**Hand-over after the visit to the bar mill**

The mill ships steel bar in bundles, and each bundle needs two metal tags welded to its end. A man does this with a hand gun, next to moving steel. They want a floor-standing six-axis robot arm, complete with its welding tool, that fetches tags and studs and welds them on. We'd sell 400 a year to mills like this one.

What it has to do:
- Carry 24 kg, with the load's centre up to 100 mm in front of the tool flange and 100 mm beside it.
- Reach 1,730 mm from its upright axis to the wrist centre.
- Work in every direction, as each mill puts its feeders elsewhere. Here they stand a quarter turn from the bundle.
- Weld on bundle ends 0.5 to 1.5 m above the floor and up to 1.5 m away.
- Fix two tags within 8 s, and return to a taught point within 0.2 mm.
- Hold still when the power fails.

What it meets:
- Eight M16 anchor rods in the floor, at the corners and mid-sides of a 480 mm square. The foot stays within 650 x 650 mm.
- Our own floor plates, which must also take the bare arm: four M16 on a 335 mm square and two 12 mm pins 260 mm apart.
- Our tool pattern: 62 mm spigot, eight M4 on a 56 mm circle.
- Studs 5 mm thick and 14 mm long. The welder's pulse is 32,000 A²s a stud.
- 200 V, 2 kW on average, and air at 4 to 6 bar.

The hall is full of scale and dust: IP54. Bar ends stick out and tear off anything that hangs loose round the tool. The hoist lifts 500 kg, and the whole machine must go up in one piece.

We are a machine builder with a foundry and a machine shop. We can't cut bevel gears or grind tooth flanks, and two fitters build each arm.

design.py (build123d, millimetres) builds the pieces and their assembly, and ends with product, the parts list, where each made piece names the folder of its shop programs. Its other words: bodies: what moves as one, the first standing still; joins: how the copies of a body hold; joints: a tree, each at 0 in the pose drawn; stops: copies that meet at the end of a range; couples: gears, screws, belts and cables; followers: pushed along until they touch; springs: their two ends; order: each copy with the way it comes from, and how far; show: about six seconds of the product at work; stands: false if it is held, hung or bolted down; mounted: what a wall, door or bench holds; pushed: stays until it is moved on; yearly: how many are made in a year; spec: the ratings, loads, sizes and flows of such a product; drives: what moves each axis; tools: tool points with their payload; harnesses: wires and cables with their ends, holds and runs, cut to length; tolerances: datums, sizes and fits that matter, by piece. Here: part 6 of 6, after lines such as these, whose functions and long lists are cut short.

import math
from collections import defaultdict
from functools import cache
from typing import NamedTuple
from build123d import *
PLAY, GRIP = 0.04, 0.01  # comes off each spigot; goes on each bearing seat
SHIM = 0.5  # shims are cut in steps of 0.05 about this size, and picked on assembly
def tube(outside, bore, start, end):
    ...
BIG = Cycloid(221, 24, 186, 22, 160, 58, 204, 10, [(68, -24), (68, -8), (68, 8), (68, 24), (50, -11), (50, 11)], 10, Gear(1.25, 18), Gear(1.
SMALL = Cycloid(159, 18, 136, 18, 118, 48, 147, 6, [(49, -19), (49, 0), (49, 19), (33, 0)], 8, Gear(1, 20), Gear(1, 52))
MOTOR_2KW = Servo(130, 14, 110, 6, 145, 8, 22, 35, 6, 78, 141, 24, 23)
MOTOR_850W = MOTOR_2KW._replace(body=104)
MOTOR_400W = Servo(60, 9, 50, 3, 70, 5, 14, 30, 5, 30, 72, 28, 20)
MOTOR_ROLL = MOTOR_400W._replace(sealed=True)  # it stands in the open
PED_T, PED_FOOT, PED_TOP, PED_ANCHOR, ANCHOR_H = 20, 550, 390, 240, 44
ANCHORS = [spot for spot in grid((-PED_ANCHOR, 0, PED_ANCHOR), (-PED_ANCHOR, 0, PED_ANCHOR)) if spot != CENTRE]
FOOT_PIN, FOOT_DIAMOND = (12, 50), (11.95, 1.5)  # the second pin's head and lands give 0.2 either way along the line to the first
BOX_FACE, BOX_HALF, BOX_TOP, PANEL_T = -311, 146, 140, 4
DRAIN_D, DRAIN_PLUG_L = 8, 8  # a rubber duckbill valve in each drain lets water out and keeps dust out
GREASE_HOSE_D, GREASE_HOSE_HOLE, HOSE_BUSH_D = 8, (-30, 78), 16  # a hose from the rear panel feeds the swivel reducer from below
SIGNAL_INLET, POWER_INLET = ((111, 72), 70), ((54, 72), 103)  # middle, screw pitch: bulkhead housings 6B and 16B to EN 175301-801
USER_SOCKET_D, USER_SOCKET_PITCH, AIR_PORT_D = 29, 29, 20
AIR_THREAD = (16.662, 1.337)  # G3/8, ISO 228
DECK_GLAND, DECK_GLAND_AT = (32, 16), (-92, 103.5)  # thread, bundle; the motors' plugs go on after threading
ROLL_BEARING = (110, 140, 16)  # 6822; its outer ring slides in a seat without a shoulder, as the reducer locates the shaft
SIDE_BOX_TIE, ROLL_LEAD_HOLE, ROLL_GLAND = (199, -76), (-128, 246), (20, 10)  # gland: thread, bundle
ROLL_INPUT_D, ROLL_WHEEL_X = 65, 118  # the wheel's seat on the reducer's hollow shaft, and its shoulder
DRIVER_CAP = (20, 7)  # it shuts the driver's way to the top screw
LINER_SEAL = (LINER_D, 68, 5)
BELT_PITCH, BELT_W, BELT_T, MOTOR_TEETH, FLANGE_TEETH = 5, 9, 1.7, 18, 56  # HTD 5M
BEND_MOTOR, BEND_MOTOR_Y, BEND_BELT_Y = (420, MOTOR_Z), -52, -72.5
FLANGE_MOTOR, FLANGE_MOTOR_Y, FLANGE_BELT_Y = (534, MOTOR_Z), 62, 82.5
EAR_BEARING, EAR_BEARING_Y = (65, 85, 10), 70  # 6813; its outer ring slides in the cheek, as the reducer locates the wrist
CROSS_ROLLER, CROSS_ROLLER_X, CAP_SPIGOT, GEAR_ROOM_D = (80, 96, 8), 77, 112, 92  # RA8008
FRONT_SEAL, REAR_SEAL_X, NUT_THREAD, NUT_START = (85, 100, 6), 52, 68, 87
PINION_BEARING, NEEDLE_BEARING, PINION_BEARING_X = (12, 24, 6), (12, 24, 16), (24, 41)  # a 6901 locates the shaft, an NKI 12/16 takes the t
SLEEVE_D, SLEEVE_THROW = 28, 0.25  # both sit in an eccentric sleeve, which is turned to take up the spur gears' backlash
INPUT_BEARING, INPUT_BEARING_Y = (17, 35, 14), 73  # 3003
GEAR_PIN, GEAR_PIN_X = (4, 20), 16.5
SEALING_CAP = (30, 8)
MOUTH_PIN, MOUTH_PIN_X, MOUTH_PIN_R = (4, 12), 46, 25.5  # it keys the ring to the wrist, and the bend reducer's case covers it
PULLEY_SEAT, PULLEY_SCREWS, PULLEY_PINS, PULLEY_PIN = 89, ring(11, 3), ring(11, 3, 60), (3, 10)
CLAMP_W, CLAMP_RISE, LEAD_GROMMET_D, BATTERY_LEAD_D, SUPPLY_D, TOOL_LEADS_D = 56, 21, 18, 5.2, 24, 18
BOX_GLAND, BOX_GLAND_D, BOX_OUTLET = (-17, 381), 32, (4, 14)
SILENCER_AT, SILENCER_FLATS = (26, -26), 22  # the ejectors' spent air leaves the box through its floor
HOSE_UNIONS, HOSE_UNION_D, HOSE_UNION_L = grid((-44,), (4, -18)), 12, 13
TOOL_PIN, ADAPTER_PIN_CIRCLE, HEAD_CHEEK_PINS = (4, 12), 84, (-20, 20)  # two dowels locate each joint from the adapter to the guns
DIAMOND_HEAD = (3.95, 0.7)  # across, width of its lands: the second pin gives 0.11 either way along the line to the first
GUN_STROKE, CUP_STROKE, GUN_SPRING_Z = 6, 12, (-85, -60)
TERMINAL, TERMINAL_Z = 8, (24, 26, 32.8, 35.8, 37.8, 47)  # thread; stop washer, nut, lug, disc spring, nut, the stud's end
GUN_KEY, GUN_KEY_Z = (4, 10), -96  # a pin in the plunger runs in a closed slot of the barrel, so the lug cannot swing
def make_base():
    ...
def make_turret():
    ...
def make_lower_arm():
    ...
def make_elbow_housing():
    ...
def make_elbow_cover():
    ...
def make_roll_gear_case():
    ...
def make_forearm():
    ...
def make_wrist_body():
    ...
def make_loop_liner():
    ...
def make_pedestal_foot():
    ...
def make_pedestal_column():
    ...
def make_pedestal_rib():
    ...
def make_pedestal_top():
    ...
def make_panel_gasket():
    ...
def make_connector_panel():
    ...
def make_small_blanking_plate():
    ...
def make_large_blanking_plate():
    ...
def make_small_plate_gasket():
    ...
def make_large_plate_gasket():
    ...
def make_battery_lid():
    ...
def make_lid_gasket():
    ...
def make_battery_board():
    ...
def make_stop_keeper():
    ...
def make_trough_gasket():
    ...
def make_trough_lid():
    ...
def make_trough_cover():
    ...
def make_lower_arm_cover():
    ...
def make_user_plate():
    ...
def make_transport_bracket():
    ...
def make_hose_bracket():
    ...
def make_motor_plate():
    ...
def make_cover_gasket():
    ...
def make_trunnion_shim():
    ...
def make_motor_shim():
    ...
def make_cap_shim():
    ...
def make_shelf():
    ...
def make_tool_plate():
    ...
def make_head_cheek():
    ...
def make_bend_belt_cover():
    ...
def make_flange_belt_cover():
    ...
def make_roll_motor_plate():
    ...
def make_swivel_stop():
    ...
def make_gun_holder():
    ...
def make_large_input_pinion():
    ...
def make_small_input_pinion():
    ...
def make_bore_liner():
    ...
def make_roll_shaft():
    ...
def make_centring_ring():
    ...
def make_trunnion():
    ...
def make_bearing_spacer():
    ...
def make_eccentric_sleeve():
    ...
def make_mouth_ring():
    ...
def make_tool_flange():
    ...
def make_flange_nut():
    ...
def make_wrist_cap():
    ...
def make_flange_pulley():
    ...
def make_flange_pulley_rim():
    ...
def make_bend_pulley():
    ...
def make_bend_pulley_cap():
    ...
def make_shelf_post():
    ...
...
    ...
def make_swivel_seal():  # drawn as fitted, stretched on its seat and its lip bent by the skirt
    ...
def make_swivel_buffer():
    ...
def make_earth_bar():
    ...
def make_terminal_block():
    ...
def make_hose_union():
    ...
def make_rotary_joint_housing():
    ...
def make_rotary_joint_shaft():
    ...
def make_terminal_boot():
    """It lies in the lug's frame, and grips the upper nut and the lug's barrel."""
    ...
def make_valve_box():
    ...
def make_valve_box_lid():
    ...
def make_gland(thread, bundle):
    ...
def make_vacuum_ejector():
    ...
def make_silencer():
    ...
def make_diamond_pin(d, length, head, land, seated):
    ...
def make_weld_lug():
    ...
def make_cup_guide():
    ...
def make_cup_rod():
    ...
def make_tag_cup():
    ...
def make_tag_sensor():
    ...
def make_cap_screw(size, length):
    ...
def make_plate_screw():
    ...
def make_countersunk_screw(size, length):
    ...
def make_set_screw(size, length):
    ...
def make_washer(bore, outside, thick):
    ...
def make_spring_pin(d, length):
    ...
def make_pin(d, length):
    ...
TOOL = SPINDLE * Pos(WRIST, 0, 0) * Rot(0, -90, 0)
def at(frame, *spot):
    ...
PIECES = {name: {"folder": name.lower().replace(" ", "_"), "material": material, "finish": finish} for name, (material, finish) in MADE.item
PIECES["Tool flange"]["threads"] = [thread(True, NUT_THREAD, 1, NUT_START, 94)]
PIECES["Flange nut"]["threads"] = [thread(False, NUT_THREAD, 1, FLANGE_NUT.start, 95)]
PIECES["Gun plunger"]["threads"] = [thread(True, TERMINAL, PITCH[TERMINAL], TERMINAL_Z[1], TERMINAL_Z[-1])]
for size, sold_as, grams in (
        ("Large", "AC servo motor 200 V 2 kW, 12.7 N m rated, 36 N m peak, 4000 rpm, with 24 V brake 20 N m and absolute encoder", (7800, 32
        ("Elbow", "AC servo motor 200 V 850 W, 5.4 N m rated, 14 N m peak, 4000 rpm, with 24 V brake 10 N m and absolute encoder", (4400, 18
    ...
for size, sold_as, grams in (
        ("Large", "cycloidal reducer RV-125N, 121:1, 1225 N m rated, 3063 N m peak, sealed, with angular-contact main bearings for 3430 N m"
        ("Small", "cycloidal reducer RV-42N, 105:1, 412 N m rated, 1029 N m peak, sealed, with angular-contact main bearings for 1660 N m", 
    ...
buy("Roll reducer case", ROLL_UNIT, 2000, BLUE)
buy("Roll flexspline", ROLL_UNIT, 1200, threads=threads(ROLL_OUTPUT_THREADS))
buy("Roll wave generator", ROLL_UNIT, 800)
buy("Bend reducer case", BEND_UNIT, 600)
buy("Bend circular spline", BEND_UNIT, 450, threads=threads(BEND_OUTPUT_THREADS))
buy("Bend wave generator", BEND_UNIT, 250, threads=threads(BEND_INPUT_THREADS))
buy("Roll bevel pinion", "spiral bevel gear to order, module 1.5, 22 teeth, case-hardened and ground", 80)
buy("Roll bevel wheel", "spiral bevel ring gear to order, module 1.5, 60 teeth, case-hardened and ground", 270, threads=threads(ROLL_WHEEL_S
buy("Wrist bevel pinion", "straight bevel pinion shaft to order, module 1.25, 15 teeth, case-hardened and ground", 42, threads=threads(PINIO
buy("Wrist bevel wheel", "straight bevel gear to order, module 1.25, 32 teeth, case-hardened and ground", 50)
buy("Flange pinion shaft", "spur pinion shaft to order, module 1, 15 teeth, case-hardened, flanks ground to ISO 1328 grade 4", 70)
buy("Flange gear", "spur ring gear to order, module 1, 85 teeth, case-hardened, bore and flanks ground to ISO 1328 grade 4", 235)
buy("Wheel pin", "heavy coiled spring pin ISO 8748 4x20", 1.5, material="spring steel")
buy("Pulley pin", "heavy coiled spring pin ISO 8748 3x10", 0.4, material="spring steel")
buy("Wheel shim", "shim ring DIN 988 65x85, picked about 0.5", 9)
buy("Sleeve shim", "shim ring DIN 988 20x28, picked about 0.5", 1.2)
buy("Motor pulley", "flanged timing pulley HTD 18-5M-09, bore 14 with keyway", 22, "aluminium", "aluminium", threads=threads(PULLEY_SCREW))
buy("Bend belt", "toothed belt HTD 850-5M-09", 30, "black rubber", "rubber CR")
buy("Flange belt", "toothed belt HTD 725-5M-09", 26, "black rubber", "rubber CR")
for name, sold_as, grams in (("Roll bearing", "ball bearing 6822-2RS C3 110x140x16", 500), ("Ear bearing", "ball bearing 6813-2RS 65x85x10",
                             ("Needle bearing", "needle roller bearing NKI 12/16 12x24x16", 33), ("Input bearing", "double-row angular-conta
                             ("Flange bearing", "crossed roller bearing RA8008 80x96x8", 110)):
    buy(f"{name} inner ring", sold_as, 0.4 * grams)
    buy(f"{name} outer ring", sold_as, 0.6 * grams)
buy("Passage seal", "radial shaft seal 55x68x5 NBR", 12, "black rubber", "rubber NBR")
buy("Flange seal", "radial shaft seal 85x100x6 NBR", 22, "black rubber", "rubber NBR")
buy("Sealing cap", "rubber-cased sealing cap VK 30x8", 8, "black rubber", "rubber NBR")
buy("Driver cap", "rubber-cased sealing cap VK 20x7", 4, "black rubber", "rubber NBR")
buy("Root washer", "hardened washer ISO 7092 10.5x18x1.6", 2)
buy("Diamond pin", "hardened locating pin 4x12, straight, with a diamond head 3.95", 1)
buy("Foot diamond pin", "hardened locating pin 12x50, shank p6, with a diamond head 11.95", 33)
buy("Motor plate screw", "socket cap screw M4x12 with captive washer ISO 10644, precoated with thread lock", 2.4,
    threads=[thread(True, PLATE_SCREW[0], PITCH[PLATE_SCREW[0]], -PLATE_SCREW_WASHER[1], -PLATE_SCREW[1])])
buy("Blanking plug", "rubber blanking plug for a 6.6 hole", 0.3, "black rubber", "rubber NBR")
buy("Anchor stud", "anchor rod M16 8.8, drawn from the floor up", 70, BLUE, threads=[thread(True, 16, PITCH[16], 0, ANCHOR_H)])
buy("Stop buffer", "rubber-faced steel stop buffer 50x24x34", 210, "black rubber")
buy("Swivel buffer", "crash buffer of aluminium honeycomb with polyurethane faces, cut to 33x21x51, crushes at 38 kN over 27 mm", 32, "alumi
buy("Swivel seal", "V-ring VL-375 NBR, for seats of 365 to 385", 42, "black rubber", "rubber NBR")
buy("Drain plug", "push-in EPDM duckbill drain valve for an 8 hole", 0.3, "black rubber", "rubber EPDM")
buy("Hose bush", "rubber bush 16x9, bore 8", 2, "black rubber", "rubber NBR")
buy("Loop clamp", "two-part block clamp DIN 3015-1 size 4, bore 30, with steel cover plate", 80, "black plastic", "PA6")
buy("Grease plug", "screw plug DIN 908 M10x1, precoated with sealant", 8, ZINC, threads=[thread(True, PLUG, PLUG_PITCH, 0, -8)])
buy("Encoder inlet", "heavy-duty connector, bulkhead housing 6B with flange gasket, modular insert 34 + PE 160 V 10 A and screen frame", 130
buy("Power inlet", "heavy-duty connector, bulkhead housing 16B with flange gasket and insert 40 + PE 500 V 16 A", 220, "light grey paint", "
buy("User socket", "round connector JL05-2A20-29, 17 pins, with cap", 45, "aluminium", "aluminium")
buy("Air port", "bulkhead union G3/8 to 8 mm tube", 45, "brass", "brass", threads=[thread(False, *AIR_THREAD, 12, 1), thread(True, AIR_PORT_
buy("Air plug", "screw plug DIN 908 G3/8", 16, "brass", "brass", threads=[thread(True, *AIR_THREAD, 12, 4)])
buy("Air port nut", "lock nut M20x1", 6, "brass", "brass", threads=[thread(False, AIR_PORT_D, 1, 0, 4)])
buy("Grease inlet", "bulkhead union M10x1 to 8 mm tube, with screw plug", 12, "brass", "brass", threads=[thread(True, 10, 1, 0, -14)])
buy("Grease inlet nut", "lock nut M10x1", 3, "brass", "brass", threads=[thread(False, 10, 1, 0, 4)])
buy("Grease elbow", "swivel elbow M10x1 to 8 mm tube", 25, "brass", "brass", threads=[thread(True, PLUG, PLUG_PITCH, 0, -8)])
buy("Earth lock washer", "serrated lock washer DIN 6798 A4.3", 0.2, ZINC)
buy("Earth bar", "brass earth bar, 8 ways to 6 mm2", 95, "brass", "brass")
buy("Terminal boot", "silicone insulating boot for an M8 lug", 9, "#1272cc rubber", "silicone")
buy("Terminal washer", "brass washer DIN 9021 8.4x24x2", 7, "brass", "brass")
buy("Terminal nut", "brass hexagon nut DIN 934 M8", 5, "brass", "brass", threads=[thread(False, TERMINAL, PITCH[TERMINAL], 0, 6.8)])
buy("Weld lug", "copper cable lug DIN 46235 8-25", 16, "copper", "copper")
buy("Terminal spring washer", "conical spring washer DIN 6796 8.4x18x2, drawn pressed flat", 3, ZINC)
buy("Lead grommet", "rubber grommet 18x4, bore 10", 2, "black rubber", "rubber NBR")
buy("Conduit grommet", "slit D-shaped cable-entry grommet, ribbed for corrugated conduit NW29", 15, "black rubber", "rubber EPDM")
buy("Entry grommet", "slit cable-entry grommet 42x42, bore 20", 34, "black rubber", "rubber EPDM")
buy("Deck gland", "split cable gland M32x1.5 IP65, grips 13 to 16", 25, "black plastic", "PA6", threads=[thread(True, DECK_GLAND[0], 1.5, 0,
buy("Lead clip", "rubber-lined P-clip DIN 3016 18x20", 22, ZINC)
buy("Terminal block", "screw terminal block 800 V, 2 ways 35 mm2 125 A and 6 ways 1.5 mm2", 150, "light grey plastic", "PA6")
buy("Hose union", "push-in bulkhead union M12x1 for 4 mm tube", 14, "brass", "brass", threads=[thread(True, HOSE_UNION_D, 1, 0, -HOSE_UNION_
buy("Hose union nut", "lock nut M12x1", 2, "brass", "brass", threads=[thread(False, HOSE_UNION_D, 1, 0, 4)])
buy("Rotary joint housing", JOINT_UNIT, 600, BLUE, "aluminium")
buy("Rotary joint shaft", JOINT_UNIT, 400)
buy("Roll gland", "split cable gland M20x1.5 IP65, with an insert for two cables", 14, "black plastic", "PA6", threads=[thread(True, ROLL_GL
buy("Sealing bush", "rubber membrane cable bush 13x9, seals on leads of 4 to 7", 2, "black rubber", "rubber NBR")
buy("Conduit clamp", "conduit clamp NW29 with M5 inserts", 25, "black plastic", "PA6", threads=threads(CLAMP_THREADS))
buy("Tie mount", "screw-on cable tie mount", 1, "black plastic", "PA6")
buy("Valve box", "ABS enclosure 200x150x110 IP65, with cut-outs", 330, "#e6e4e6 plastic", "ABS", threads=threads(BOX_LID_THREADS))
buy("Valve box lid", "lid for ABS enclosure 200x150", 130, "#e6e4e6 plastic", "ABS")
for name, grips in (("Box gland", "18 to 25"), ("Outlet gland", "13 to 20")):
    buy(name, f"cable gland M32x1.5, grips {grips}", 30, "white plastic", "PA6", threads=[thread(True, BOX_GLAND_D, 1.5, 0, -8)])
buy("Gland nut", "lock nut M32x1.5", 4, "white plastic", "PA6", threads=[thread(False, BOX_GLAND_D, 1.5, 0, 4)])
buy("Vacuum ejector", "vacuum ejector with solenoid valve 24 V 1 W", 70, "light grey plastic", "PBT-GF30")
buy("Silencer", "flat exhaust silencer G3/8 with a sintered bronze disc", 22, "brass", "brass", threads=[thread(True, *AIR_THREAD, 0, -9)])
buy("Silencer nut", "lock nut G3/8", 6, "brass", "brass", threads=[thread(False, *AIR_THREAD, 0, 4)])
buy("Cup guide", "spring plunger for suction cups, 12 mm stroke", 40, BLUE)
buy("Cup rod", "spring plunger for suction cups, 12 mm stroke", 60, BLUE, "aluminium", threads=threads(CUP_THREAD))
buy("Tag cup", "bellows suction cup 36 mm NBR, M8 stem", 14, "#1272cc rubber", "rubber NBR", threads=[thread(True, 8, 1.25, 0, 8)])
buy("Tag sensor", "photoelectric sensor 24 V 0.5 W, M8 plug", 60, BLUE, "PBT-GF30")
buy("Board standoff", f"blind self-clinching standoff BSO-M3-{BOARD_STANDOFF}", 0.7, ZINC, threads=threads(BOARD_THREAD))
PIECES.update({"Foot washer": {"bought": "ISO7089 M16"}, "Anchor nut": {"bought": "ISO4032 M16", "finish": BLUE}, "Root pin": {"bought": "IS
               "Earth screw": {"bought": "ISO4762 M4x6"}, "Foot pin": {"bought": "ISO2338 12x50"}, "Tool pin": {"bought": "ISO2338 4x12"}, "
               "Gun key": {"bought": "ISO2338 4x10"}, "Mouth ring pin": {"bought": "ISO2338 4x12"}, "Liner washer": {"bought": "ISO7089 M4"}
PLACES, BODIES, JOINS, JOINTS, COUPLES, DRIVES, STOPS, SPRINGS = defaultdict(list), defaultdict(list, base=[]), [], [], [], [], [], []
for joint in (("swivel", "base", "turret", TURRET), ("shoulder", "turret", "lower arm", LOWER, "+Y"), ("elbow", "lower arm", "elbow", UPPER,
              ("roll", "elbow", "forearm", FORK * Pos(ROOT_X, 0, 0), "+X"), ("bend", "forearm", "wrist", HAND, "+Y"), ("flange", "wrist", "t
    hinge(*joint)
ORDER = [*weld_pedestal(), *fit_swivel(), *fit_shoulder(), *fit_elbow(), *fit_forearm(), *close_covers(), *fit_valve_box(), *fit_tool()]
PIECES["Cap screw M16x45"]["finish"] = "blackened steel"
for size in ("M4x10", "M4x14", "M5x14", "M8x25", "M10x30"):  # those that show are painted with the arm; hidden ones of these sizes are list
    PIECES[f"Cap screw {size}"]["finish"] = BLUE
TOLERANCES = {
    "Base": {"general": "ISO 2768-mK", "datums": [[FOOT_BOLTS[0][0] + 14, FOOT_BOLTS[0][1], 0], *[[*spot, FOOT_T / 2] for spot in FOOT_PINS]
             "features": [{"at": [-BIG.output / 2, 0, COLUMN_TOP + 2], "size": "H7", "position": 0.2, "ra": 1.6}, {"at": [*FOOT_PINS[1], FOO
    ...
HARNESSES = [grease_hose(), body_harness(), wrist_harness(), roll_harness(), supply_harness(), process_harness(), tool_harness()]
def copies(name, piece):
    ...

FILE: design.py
if __name__ == "__main__":
    assembly = Compound(children=[
        *copies("Pedestal foot", make_pedestal_foot()),  # Pedestal foot
        *copies("Pedestal column", make_pedestal_column()),  # Pedestal column
        *copies("Pedestal rib", make_pedestal_rib()),  # Pedestal rib
        *copies("Pedestal top", make_pedestal_top()),  # Pedestal top
        *copies("Base", make_base()),  # Base
        *copies("Connector panel", make_connector_panel()),  # Connector panel
        *copies("Small blanking plate", make_small_blanking_plate()),  # Small blanking plate
        *copies("Large blanking plate", make_large_blanking_plate()),  # Large blanking plate
        *copies("Panel gasket", make_panel_gasket()),  # Panel gasket
        *copies("Battery lid", make_battery_lid()),  # Battery lid
        *copies("Lid gasket", make_lid_gasket()),  # Lid gasket
        *copies("Battery board", make_battery_board()),  # Battery board
        *copies("Swivel stop", make_swivel_stop()),  # Swivel stop
        *copies("Stop keeper", make_stop_keeper()),  # Stop keeper
        *copies("Loop liner", make_loop_liner()),  # Loop liner
        *copies("Small plate gasket", make_small_plate_gasket()),  # Small plate gasket
        *copies("Large plate gasket", make_large_plate_gasket()),  # Large plate gasket
        *copies("Trough gasket", make_trough_gasket()),  # Trough gasket
        *copies("Turret", make_turret()),  # Turret
        *copies("Trough lid", make_trough_lid()),  # Trough lid
        *copies("Trough cover", make_trough_cover()),  # Trough cover
        *copies("Transport bracket", make_transport_bracket()),  # Transport bracket
        *copies("Large input pinion", make_large_input_pinion()),  # Large input pinion
        *copies("Small input pinion", make_small_input_pinion()),  # Small input pinion
        *copies("Lower arm", make_lower_arm()),  # Lower arm
        *copies("Lower arm cover", make_lower_arm_cover()),  # Lower arm cover
        *copies("Elbow housing", make_elbow_housing()),  # Elbow housing
        *copies("Elbow cover", make_elbow_cover()),  # Elbow cover
        *copies("User plate", make_user_plate()),  # User plate
        *copies("Hose bracket", make_hose_bracket()),  # Hose bracket
        *copies("Roll gear case", make_roll_gear_case()),  # Roll gear case
        *copies("Roll motor plate", make_roll_motor_plate()),  # Roll motor plate
        *copies("Roll shaft", make_roll_shaft()),  # Roll shaft
        *copies("Bore liner", make_bore_liner()),  # Bore liner
        *copies("Forearm", make_forearm()),  # Forearm
        *copies("Bend belt cover", make_bend_belt_cover()),  # Bend belt cover
        *copies("Flange belt cover", make_flange_belt_cover()),  # Flange belt cover
        *copies("Cover gasket", make_cover_gasket()),  # Cover gasket
        *copies("Motor plate", make_motor_plate()),  # Motor plate
        *copies("Bend pulley", make_bend_pulley()),  # Bend pulley
        *copies("Bend pulley cap", make_bend_pulley_cap()),  # Bend pulley cap
        *copies("Flange pulley", make_flange_pulley()),  # Flange pulley
        *copies("Flange pulley rim", make_flange_pulley_rim()),  # Flange pulley rim
        *copies("Centring ring", make_centring_ring()),  # Centring ring
        *copies("Trunnion", make_trunnion()),  # Trunnion
        *copies("Bearing spacer", make_bearing_spacer()),  # Bearing spacer
        *copies("Eccentric sleeve", make_eccentric_sleeve()),  # Eccentric sleeve
        *copies("Motor shim", make_motor_shim()),  # Motor shim
        *copies("Trunnion shim", make_trunnion_shim()),  # Trunnion shim
        *copies("Cap shim", make_cap_shim()),  # Cap shim
        *copies("Mouth ring", make_mouth_ring()),  # Mouth ring
        *copies("Wrist body", make_wrist_body()),  # Wrist body
        *copies("Wrist cap", make_wrist_cap()),  # Wrist cap
        *copies("Tool flange", make_tool_flange()),  # Tool flange
        *copies("Flange nut", make_flange_nut()),  # Flange nut
        *copies("Shelf", make_shelf()),  # Shelf
        *copies("Shelf post", make_shelf_post()),  # Shelf post
        *copies("Tool adapter", make_tool_adapter()),  # Tool adapter
        *copies("Tool plate", make_tool_plate()),  # Tool plate
        *copies("Head cheek", make_head_cheek()),  # Head cheek
        *copies("Gun holder", make_gun_holder()),  # Gun holder
        *copies("Gun barrel", make_gun_barrel()),  # Gun barrel
        *copies("Gun plunger", make_gun_plunger()),  # Gun plunger
        *copies("Stud chuck", make_stud_chuck()),  # Stud chuck
        *copies("Gun spring", make_gun_spring()),  # Gun spring
        *copies("Large motor stator", make_stator(MOTOR_2KW)),  # Large motor stator
        *copies("Large motor rotor", make_rotor(MOTOR_2KW)),  # Large motor rotor
        *copies("Large motor brake", make_brake(MOTOR_2KW)),  # Large motor brake
        *copies("Large motor encoder", make_encoder(MOTOR_2KW)),  # Large motor encoder
        *copies("Elbow motor stator", make_stator(MOTOR_850W)),  # Elbow motor stator
        *copies("Elbow motor rotor", make_rotor(MOTOR_850W)),  # Elbow motor rotor
        *copies("Elbow motor brake", make_brake(MOTOR_850W)),  # Elbow motor brake
        *copies("Elbow motor encoder", make_encoder(MOTOR_850W)),  # Elbow motor encoder
        *copies("Roll motor stator", make_stator(MOTOR_ROLL)),  # Roll motor stator
        *copies("Roll motor rotor", make_rotor(MOTOR_ROLL)),  # Roll motor rotor
        *copies("Roll motor brake", make_brake(MOTOR_ROLL)),  # Roll motor brake
        *copies("Roll motor encoder", make_encoder(MOTOR_ROLL)),  # Roll motor encoder
        *copies("Wrist motor stator", make_stator(MOTOR_400W)),  # Wrist motor stator
        *copies("Wrist motor rotor", make_rotor(MOTOR_400W)),  # Wrist motor rotor
        *copies("Wrist motor brake", make_brake(MOTOR_400W)),  # Wrist motor brake
        *copies("Wrist motor encoder", make_encoder(MOTOR_400W)),  # Wrist motor encoder
        *copies("Large reducer case", make_cycloid_case(BIG)),  # Large reducer case
        *copies("Large reducer carrier", make_cycloid_carrier(BIG)),  # Large reducer carrier
        *copies("Large reducer crank gear", make_cycloid_crank(BIG)),  # Large reducer crank gear
        *copies("Large O-ring", make_o_ring(BIG)),  # Large O-ring
        *copies("Small reducer case", make_cycloid_case(SMALL)),  # Small reducer case
        *copies("Small reducer carrier", make_cycloid_carrier(SMALL)),  # Small reducer carrier
        *copies("Small reducer crank gear", make_cycloid_crank(SMALL)),  # Small reducer crank gear
        *copies("Small O-ring", make_o_ring(SMALL)),  # Small O-ring
        *copies("Roll reducer case", make_roll_reducer_case()),  # Roll reducer case
        *copies("Roll flexspline", make_roll_flexspline()),  # Roll flexspline
        *copies("Roll wave generator", make_roll_wave_generator()),  # Roll wave generator
        *copies("Bend reducer case", make_bend_reducer_case()),  # Bend reducer case
        *copies("Bend circular spline", make_bend_circular_spline()),  # Bend circular spline
        *copies("Bend wave generator", make_bend_wave_generator()),  # Bend wave generator
        *copies("Roll bevel pinion", make_roll_bevel_pinion()),  # Roll bevel pinion
        *copies("Roll bevel wheel", make_roll_bevel_wheel()),  # Roll bevel wheel
        *copies("Wrist bevel pinion", make_wrist_bevel_pinion()),  # Wrist bevel pinion
        *copies("Wrist bevel wheel", make_wrist_bevel_wheel()),  # Wrist bevel wheel
        *copies("Flange pinion shaft", make_flange_pinion_shaft()),  # Flange pinion shaft
        *copies("Flange gear", make_flange_gear()),  # Flange gear
        *copies("Wheel pin", make_spring_pin(*GEAR_PIN)),  # Wheel pin
        *copies("Pulley pin", make_spring_pin(*PULLEY_PIN)),  # Pulley pin
        *copies("Wheel shim", make_washer(ROLL_INPUT_D + 0.1, 85, SHIM)),  # Wheel shim
        *copies("Sleeve shim", make_washer(20, SLEEVE_D - 0.1, SHIM)),  # Sleeve shim
        *copies("Motor pulley", make_motor_pulley()),  # Motor pulley
        *copies("Bend belt", make_belt(BEND_MOTOR, MOTOR_TEETH)),  # Bend belt
        *copies("Flange belt", make_belt(FLANGE_MOTOR, FLANGE_TEETH)),  # Flange belt
        *copies("Roll bearing inner ring", make_inner_ring(ROLL_BEARING)),  # Roll bearing inner ring
        *copies("Roll bearing outer ring", make_outer_ring(ROLL_BEARING)),  # Roll bearing outer ring
        *copies("Ear bearing inner ring", make_inner_ring(EAR_BEARING)),  # Ear bearing inner ring
        *copies("Ear bearing outer ring", make_outer_ring(EAR_BEARING)),  # Ear bearing outer ring
        *copies("Pinion bearing inner ring", make_inner_ring(PINION_BEARING)),  # Pinion bearing inner ring
        *copies("Pinion bearing outer ring", make_outer_ring(PINION_BEARING)),  # Pinion bearing outer ring
        *copies("Needle bearing inner ring", make_inner_ring(NEEDLE_BEARING)),  # Needle bearing inner ring
        *copies("Needle bearing outer ring", make_outer_ring(NEEDLE_BEARING)),  # Needle bearing outer ring
        *copies("Input bearing inner ring", make_inner_ring(INPUT_BEARING)),  # Input bearing inner ring
        *copies("Input bearing outer ring", make_outer_ring(INPUT_BEARING)),  # Input bearing outer ring
        *copies("Flange bearing inner ring", make_inner_ring(CROSS_ROLLER)),  # Flange bearing inner ring
        *copies("Flange bearing outer ring", make_outer_ring(CROSS_ROLLER)),  # Flange bearing outer ring
        *copies("Passage seal", make_lip_seal(LINER_SEAL)),  # Passage seal
        *copies("Flange seal", make_lip_seal(FRONT_SEAL)),  # Flange seal
        *copies("Sealing cap", make_sealing_cap(*SEALING_CAP)),  # Sealing cap
        *copies("Driver cap", make_sealing_cap(*DRIVER_CAP)),  # Driver cap
        *copies("Blanking plug", make_blanking_plug()),  # Blanking plug
        *copies("Anchor stud", make_pin(16, ANCHOR_H)),  # Anchor stud
        *copies("Stop buffer", make_stop_buffer()),  # Stop buffer
        *copies("Swivel buffer", make_swivel_buffer()),  # Swivel buffer
        *copies("Swivel seal", make_swivel_seal()),  # Swivel seal
        *copies("Drain plug", make_pin(DRAIN_D + 0.8, DRAIN_PLUG_L)),  # Drain plug
        *copies("Hose bush", make_washer(GREASE_HOSE_D, HOSE_BUSH_D + 1, 9)),  # Hose bush
        *copies("Loop clamp", make_loop_clamp()),  # Loop clamp
        *copies("Grease plug", make_grease_plug()),  # Grease plug
        *copies("Encoder inlet", make_inlet(SIGNAL_INLET[1])),  # Encoder inlet
        *copies("Power inlet", make_inlet(POWER_INLET[1])),  # Power inlet
        *copies("User socket", make_user_socket()),  # User socket
        *copies("Air port", make_air_port()),  # Air port
        *copies("Air plug", make_air_plug()),  # Air plug
        *copies("Air port nut", make_nut(AIR_PORT_D, 24)),  # Air port nut
        *copies("Grease inlet", make_bulkhead(10, 14)),  # Grease inlet
        *copies("Grease inlet nut", make_nut(10, 13)),  # Grease inlet nut
        *copies("Grease elbow", make_grease_elbow()),  # Grease elbow
        *copies("Earth lock washer", tube(8, 4.3, 0, 0.5)),  # Earth lock washer
        *copies("Earth bar", make_earth_bar()),  # Earth bar
        *copies("Terminal boot", make_terminal_boot()),  # Terminal boot
        *copies("Lead grommet", make_grommet(LEAD_GROMMET_D, PANEL_T, 10)),  # Lead grommet
        *copies("Roll gland", make_gland(*ROLL_GLAND)),  # Roll gland
        *copies("Conduit grommet", make_conduit_grommet()),  # Conduit grommet
        *copies("Entry grommet", make_entry_grommet()),  # Entry grommet
        *copies("Deck gland", make_gland(*DECK_GLAND)),  # Deck gland
        *copies("Lead clip", make_lead_clip()),  # Lead clip
        *copies("Terminal block", make_terminal_block()),  # Terminal block
        *copies("Hose union", make_hose_union()),  # Hose union
        *copies("Hose union nut", make_nut(HOSE_UNION_D, 14)),  # Hose union nut
        *copies("Rotary joint housing", make_rotary_joint_housing()),  # Rotary joint housing
        *copies("Rotary joint shaft", make_rotary_joint_shaft()),  # Rotary joint shaft
        *copies("Sealing bush", make_sealing_bush()),  # Sealing bush
        *copies("Conduit clamp", make_conduit_clamp()),  # Conduit clamp
        *copies("Tie mount", make_tie_mount()),  # Tie mount
        *copies("Valve box", make_valve_box()),  # Valve box
        *copies("Valve box lid", make_valve_box_lid()),  # Valve box lid
        *copies("Box gland", make_gland(BOX_GLAND_D, SUPPLY_D)),  # Box gland
        *copies("Outlet gland", make_gland(BOX_GLAND_D, TOOL_LEADS_D)),  # Outlet gland
        *copies("Gland nut", make_nut(BOX_GLAND_D, 38)),  # Gland nut
        *copies("Vacuum ejector", make_vacuum_ejector()),  # Vacuum ejector
        *copies("Silencer", make_silencer()),  # Silencer
        *copies("Silencer nut", make_nut(AIR_THREAD[0], SILENCER_FLATS)),  # Silencer nut
        *copies("Cup guide", make_cup_guide()),  # Cup guide
        *copies("Cup rod", make_cup_rod()),  # Cup rod
        *copies("Tag cup", make_tag_cup()),  # Tag cup
        *copies("Tag sensor", make_tag_sensor()),  # Tag sensor
        *copies("Board standoff", make_board_standoff()),  # Board standoff
        *copies("Foot washer", tube(30, 17, 0, 3)),  # Foot washer
        *copies("Root washer", make_washer(10.5, 18, 1.6)),  # Root washer
        *copies("Anchor nut", make_nut(16, 24, 14.8)),  # Anchor nut
        *copies("Terminal washer", make_washer(8.4, 24, 2)),  # Terminal washer
        *copies("Terminal nut", make_nut(TERMINAL, 13, 6.8)),  # Terminal nut
        *copies("Weld lug", make_weld_lug()),  # Weld lug
        *copies("Terminal spring washer", make_washer(8.4, 18, 2)),  # Terminal spring washer
        *copies("Earth screw", make_cap_screw(4, 6)),  # Earth screw
        *copies("Foot pin", make_pin(*FOOT_PIN)),  # Foot pin
        *copies("Foot diamond pin", make_diamond_pin(FOOT_PIN[0] + 2 * GRIP, FOOT_PIN[1], *FOOT_DIAMOND, PED_T)),  # Foot diamond pin
        *copies("Root pin", make_pin(8, 20)),  # Root pin
        *copies("Tool pin", make_pin(*TOOL_PIN)),  # Tool pin
        *copies("Diamond pin", make_diamond_pin(*TOOL_PIN, *DIAMOND_HEAD, TOOL_PIN[1] / 2)),  # Diamond pin
        *copies("Stud stop pin", make_pin(4, 30)),  # Stud stop pin
        *copies("Gun key", make_pin(*GUN_KEY)),  # Gun key
        *copies("Mouth ring pin", make_pin(*MOUTH_PIN)),  # Mouth ring pin
        *copies("Liner washer", make_washer(4.3, 9, 0.8)),  # Liner washer
        *copies("Motor plate screw", make_plate_screw()),  # Motor plate screw
        *copies("Cap screw M3x6", make_cap_screw(3, 6)),  # Cap screw M3x6
        *copies("Cap screw M3x8", make_cap_screw(3, 8)),  # Cap screw M3x8
        *copies("Cap screw M3x30", make_cap_screw(3, 30)),  # Cap screw M3x30
        *copies("Cap screw M4x8", make_cap_screw(4, 8)),  # Cap screw M4x8
        *copies("Cap screw M4x10", make_cap_screw(4, 10)),  # Cap screw M4x10
        *copies("Cap screw M4x12", make_cap_screw(4, 12)),  # Cap screw M4x12
        *copies("Cap screw M4x12 with thread lock", make_cap_screw(4, 12)),  # Cap screw M4x12 with thread lock
        *copies("Cap screw M4x14", make_cap_screw(4, 14)),  # Cap screw M4x14
        *copies("Cap screw M4x16 with thread lock", make_cap_screw(4, 16)),  # Cap screw M4x16 with thread lock
        *copies("Cap screw M4x20", make_cap_screw(4, 20)),  # Cap screw M4x20
        *copies("Cap screw M4x20 with thread lock", make_cap_screw(4, 20)),  # Cap screw M4x20 with thread lock
        *copies("Cap screw M4x25", make_cap_screw(4, 25)),  # Cap screw M4x25
        *copies("Cap screw M5x12", make_cap_screw(5, 12)),  # Cap screw M5x12
        *copies("Cap screw M5x12 with thread lock", make_cap_screw(5, 12)),  # Cap screw M5x12 with thread lock
        *copies("Cap screw M5x14", make_cap_screw(5, 14)),  # Cap screw M5x14
        *copies("Cap screw M5x16", make_cap_screw(5, 16)),  # Cap screw M5x16
        *copies("Cap screw M6x10", make_cap_screw(6, 10)),  # Cap screw M6x10
        *copies("Cap screw M6x12", make_cap_screw(6, 12)),  # Cap screw M6x12
        *copies("Cap screw M6x20", make_cap_screw(6, 20)),  # Cap screw M6x20
        *copies("Cap screw M6x30", make_cap_screw(6, 30)),  # Cap screw M6x30
        *copies("Cap screw M6x40 with thread lock", make_cap_screw(6, 40)),  # Cap screw M6x40 with thread lock
        *copies("Cap screw M6x55 with thread lock", make_cap_screw(6, 55)),  # Cap screw M6x55 with thread lock
        *copies("Cap screw M8x25", make_cap_screw(8, 25)),  # Cap screw M8x25
        *copies("Cap screw M8x55", make_cap_screw(8, 55)),  # Cap screw M8x55
        *copies("Cap screw M10x30", make_cap_screw(10, 30)),  # Cap screw M10x30
        *copies("Cap screw M10x35", make_cap_screw(10, 35)),  # Cap screw M10x35
        *copies("Cap screw M10x40", make_cap_screw(10, 40)),  # Cap screw M10x40
        *copies("Cap screw M12x30", make_cap_screw(12, 30)),  # Cap screw M12x30
        *copies("Cap screw M16x45", make_cap_screw(16, 45)),  # Cap screw M16x45
        *copies("Countersunk screw M3x10 with thread lock", make_countersunk_screw(3, 10)),  # Countersunk screw M3x10 with thread lock
        *copies("Countersunk screw M3x30 with thread lock", make_countersunk_screw(3, 30)),  # Countersunk screw M3x30 with thread lock
        *copies("Countersunk screw M5x16 with thread lock", make_countersunk_screw(5, 16)),  # Countersunk screw M5x16 with thread lock
        *copies("Countersunk screw M6x16 with thread lock", make_countersunk_screw(6, 16)),  # Countersunk screw M6x16 with thread lock
        *copies("Set screw M4x6 with thread lock", make_set_screw(4, 6)),  # Set screw M4x6 with thread lock
        *copies("Set screw M5x6 with thread lock", make_set_screw(5, 6)),  # Set screw M5x6 with thread lock
        *copies("Set screw M5x10 with thread lock", make_set_screw(5, 10)),  # Set screw M5x10 with thread lock
        *copies("Set screw M6x16 with thread lock", make_set_screw(6, 16)),  # Set screw M6x16 with thread lock
    ])

product = {
    "name": "Six-axis industrial robot arm for tag welding",
    "yearly": 400,
    "pieces": PIECES,
    "bodies": BODIES,
    "joins": JOINS,
    "joints": JOINTS,
    "couples": COUPLES,
    "stops": STOPS,
    "followers": [{"joint": "swivel stop", "between": ["Swivel stop-1", "Turret-1"], "pushed": True}],
    "springs": SPRINGS,
    "drives": DRIVES,
    "tools": [{"on": "Tool flange-1", "at": at(TOOL, 0, 0, 0), "payload_kg": 24}],
    "harnesses": HARNESSES,
    "order": ORDER,
    "tolerances": TOLERANCES,
    "stands": False,
    "mounted": ["Pedestal foot-1", *[f"Anchor stud-{k + 1}" for k in range(len(ANCHORS))]],
    "show": [
        {"move": {"swivel": 95, "shoulder": 62, "elbow": -8, "bend": -58, "flange": 90}, "seconds": 1.5},  # to the feeder
        {"move": {"gun 1": GUN_STROKE, "cup 1": CUP_STROKE}, "seconds": 0.3},  # take a stud and a tag
        {"move": {"swivel": 40, "shoulder": 25, "elbow": 0, "roll": 45, "bend": -40, "flange": 0, "gun 1": 0, "cup 1": 0}, "seconds": 1},
        {"move": {"swivel": -10, "shoulder": 55, "elbow": -20, "roll": 0, "bend": -107}, "seconds": 1.2},  # to the bundle's end
        {"move": {"gun 1": GUN_STROKE, "cup 1": CUP_STROKE}, "seconds": 0.3},  # weld
        {"move": {"shoulder": 48, "elbow": -13, "flange": 180, "gun 1": 0, "cup 1": 0}, "seconds": 0.7},  # second head
        {"move": {"shoulder": 55, "elbow": -20, "gun 2": GUN_STROKE, "cup 2": CUP_STROKE}, "seconds": 0.4},
        {"move": {"swivel": 0, "shoulder": 0, "elbow": 0, "bend": 0, "flange": 0, "gun 2": 0, "cup 2": 0}, "seconds": 1.2},
    ],
    "spec": {"grams": 455000, "volts": 200, "watts": 2000, "ip": 54},
}
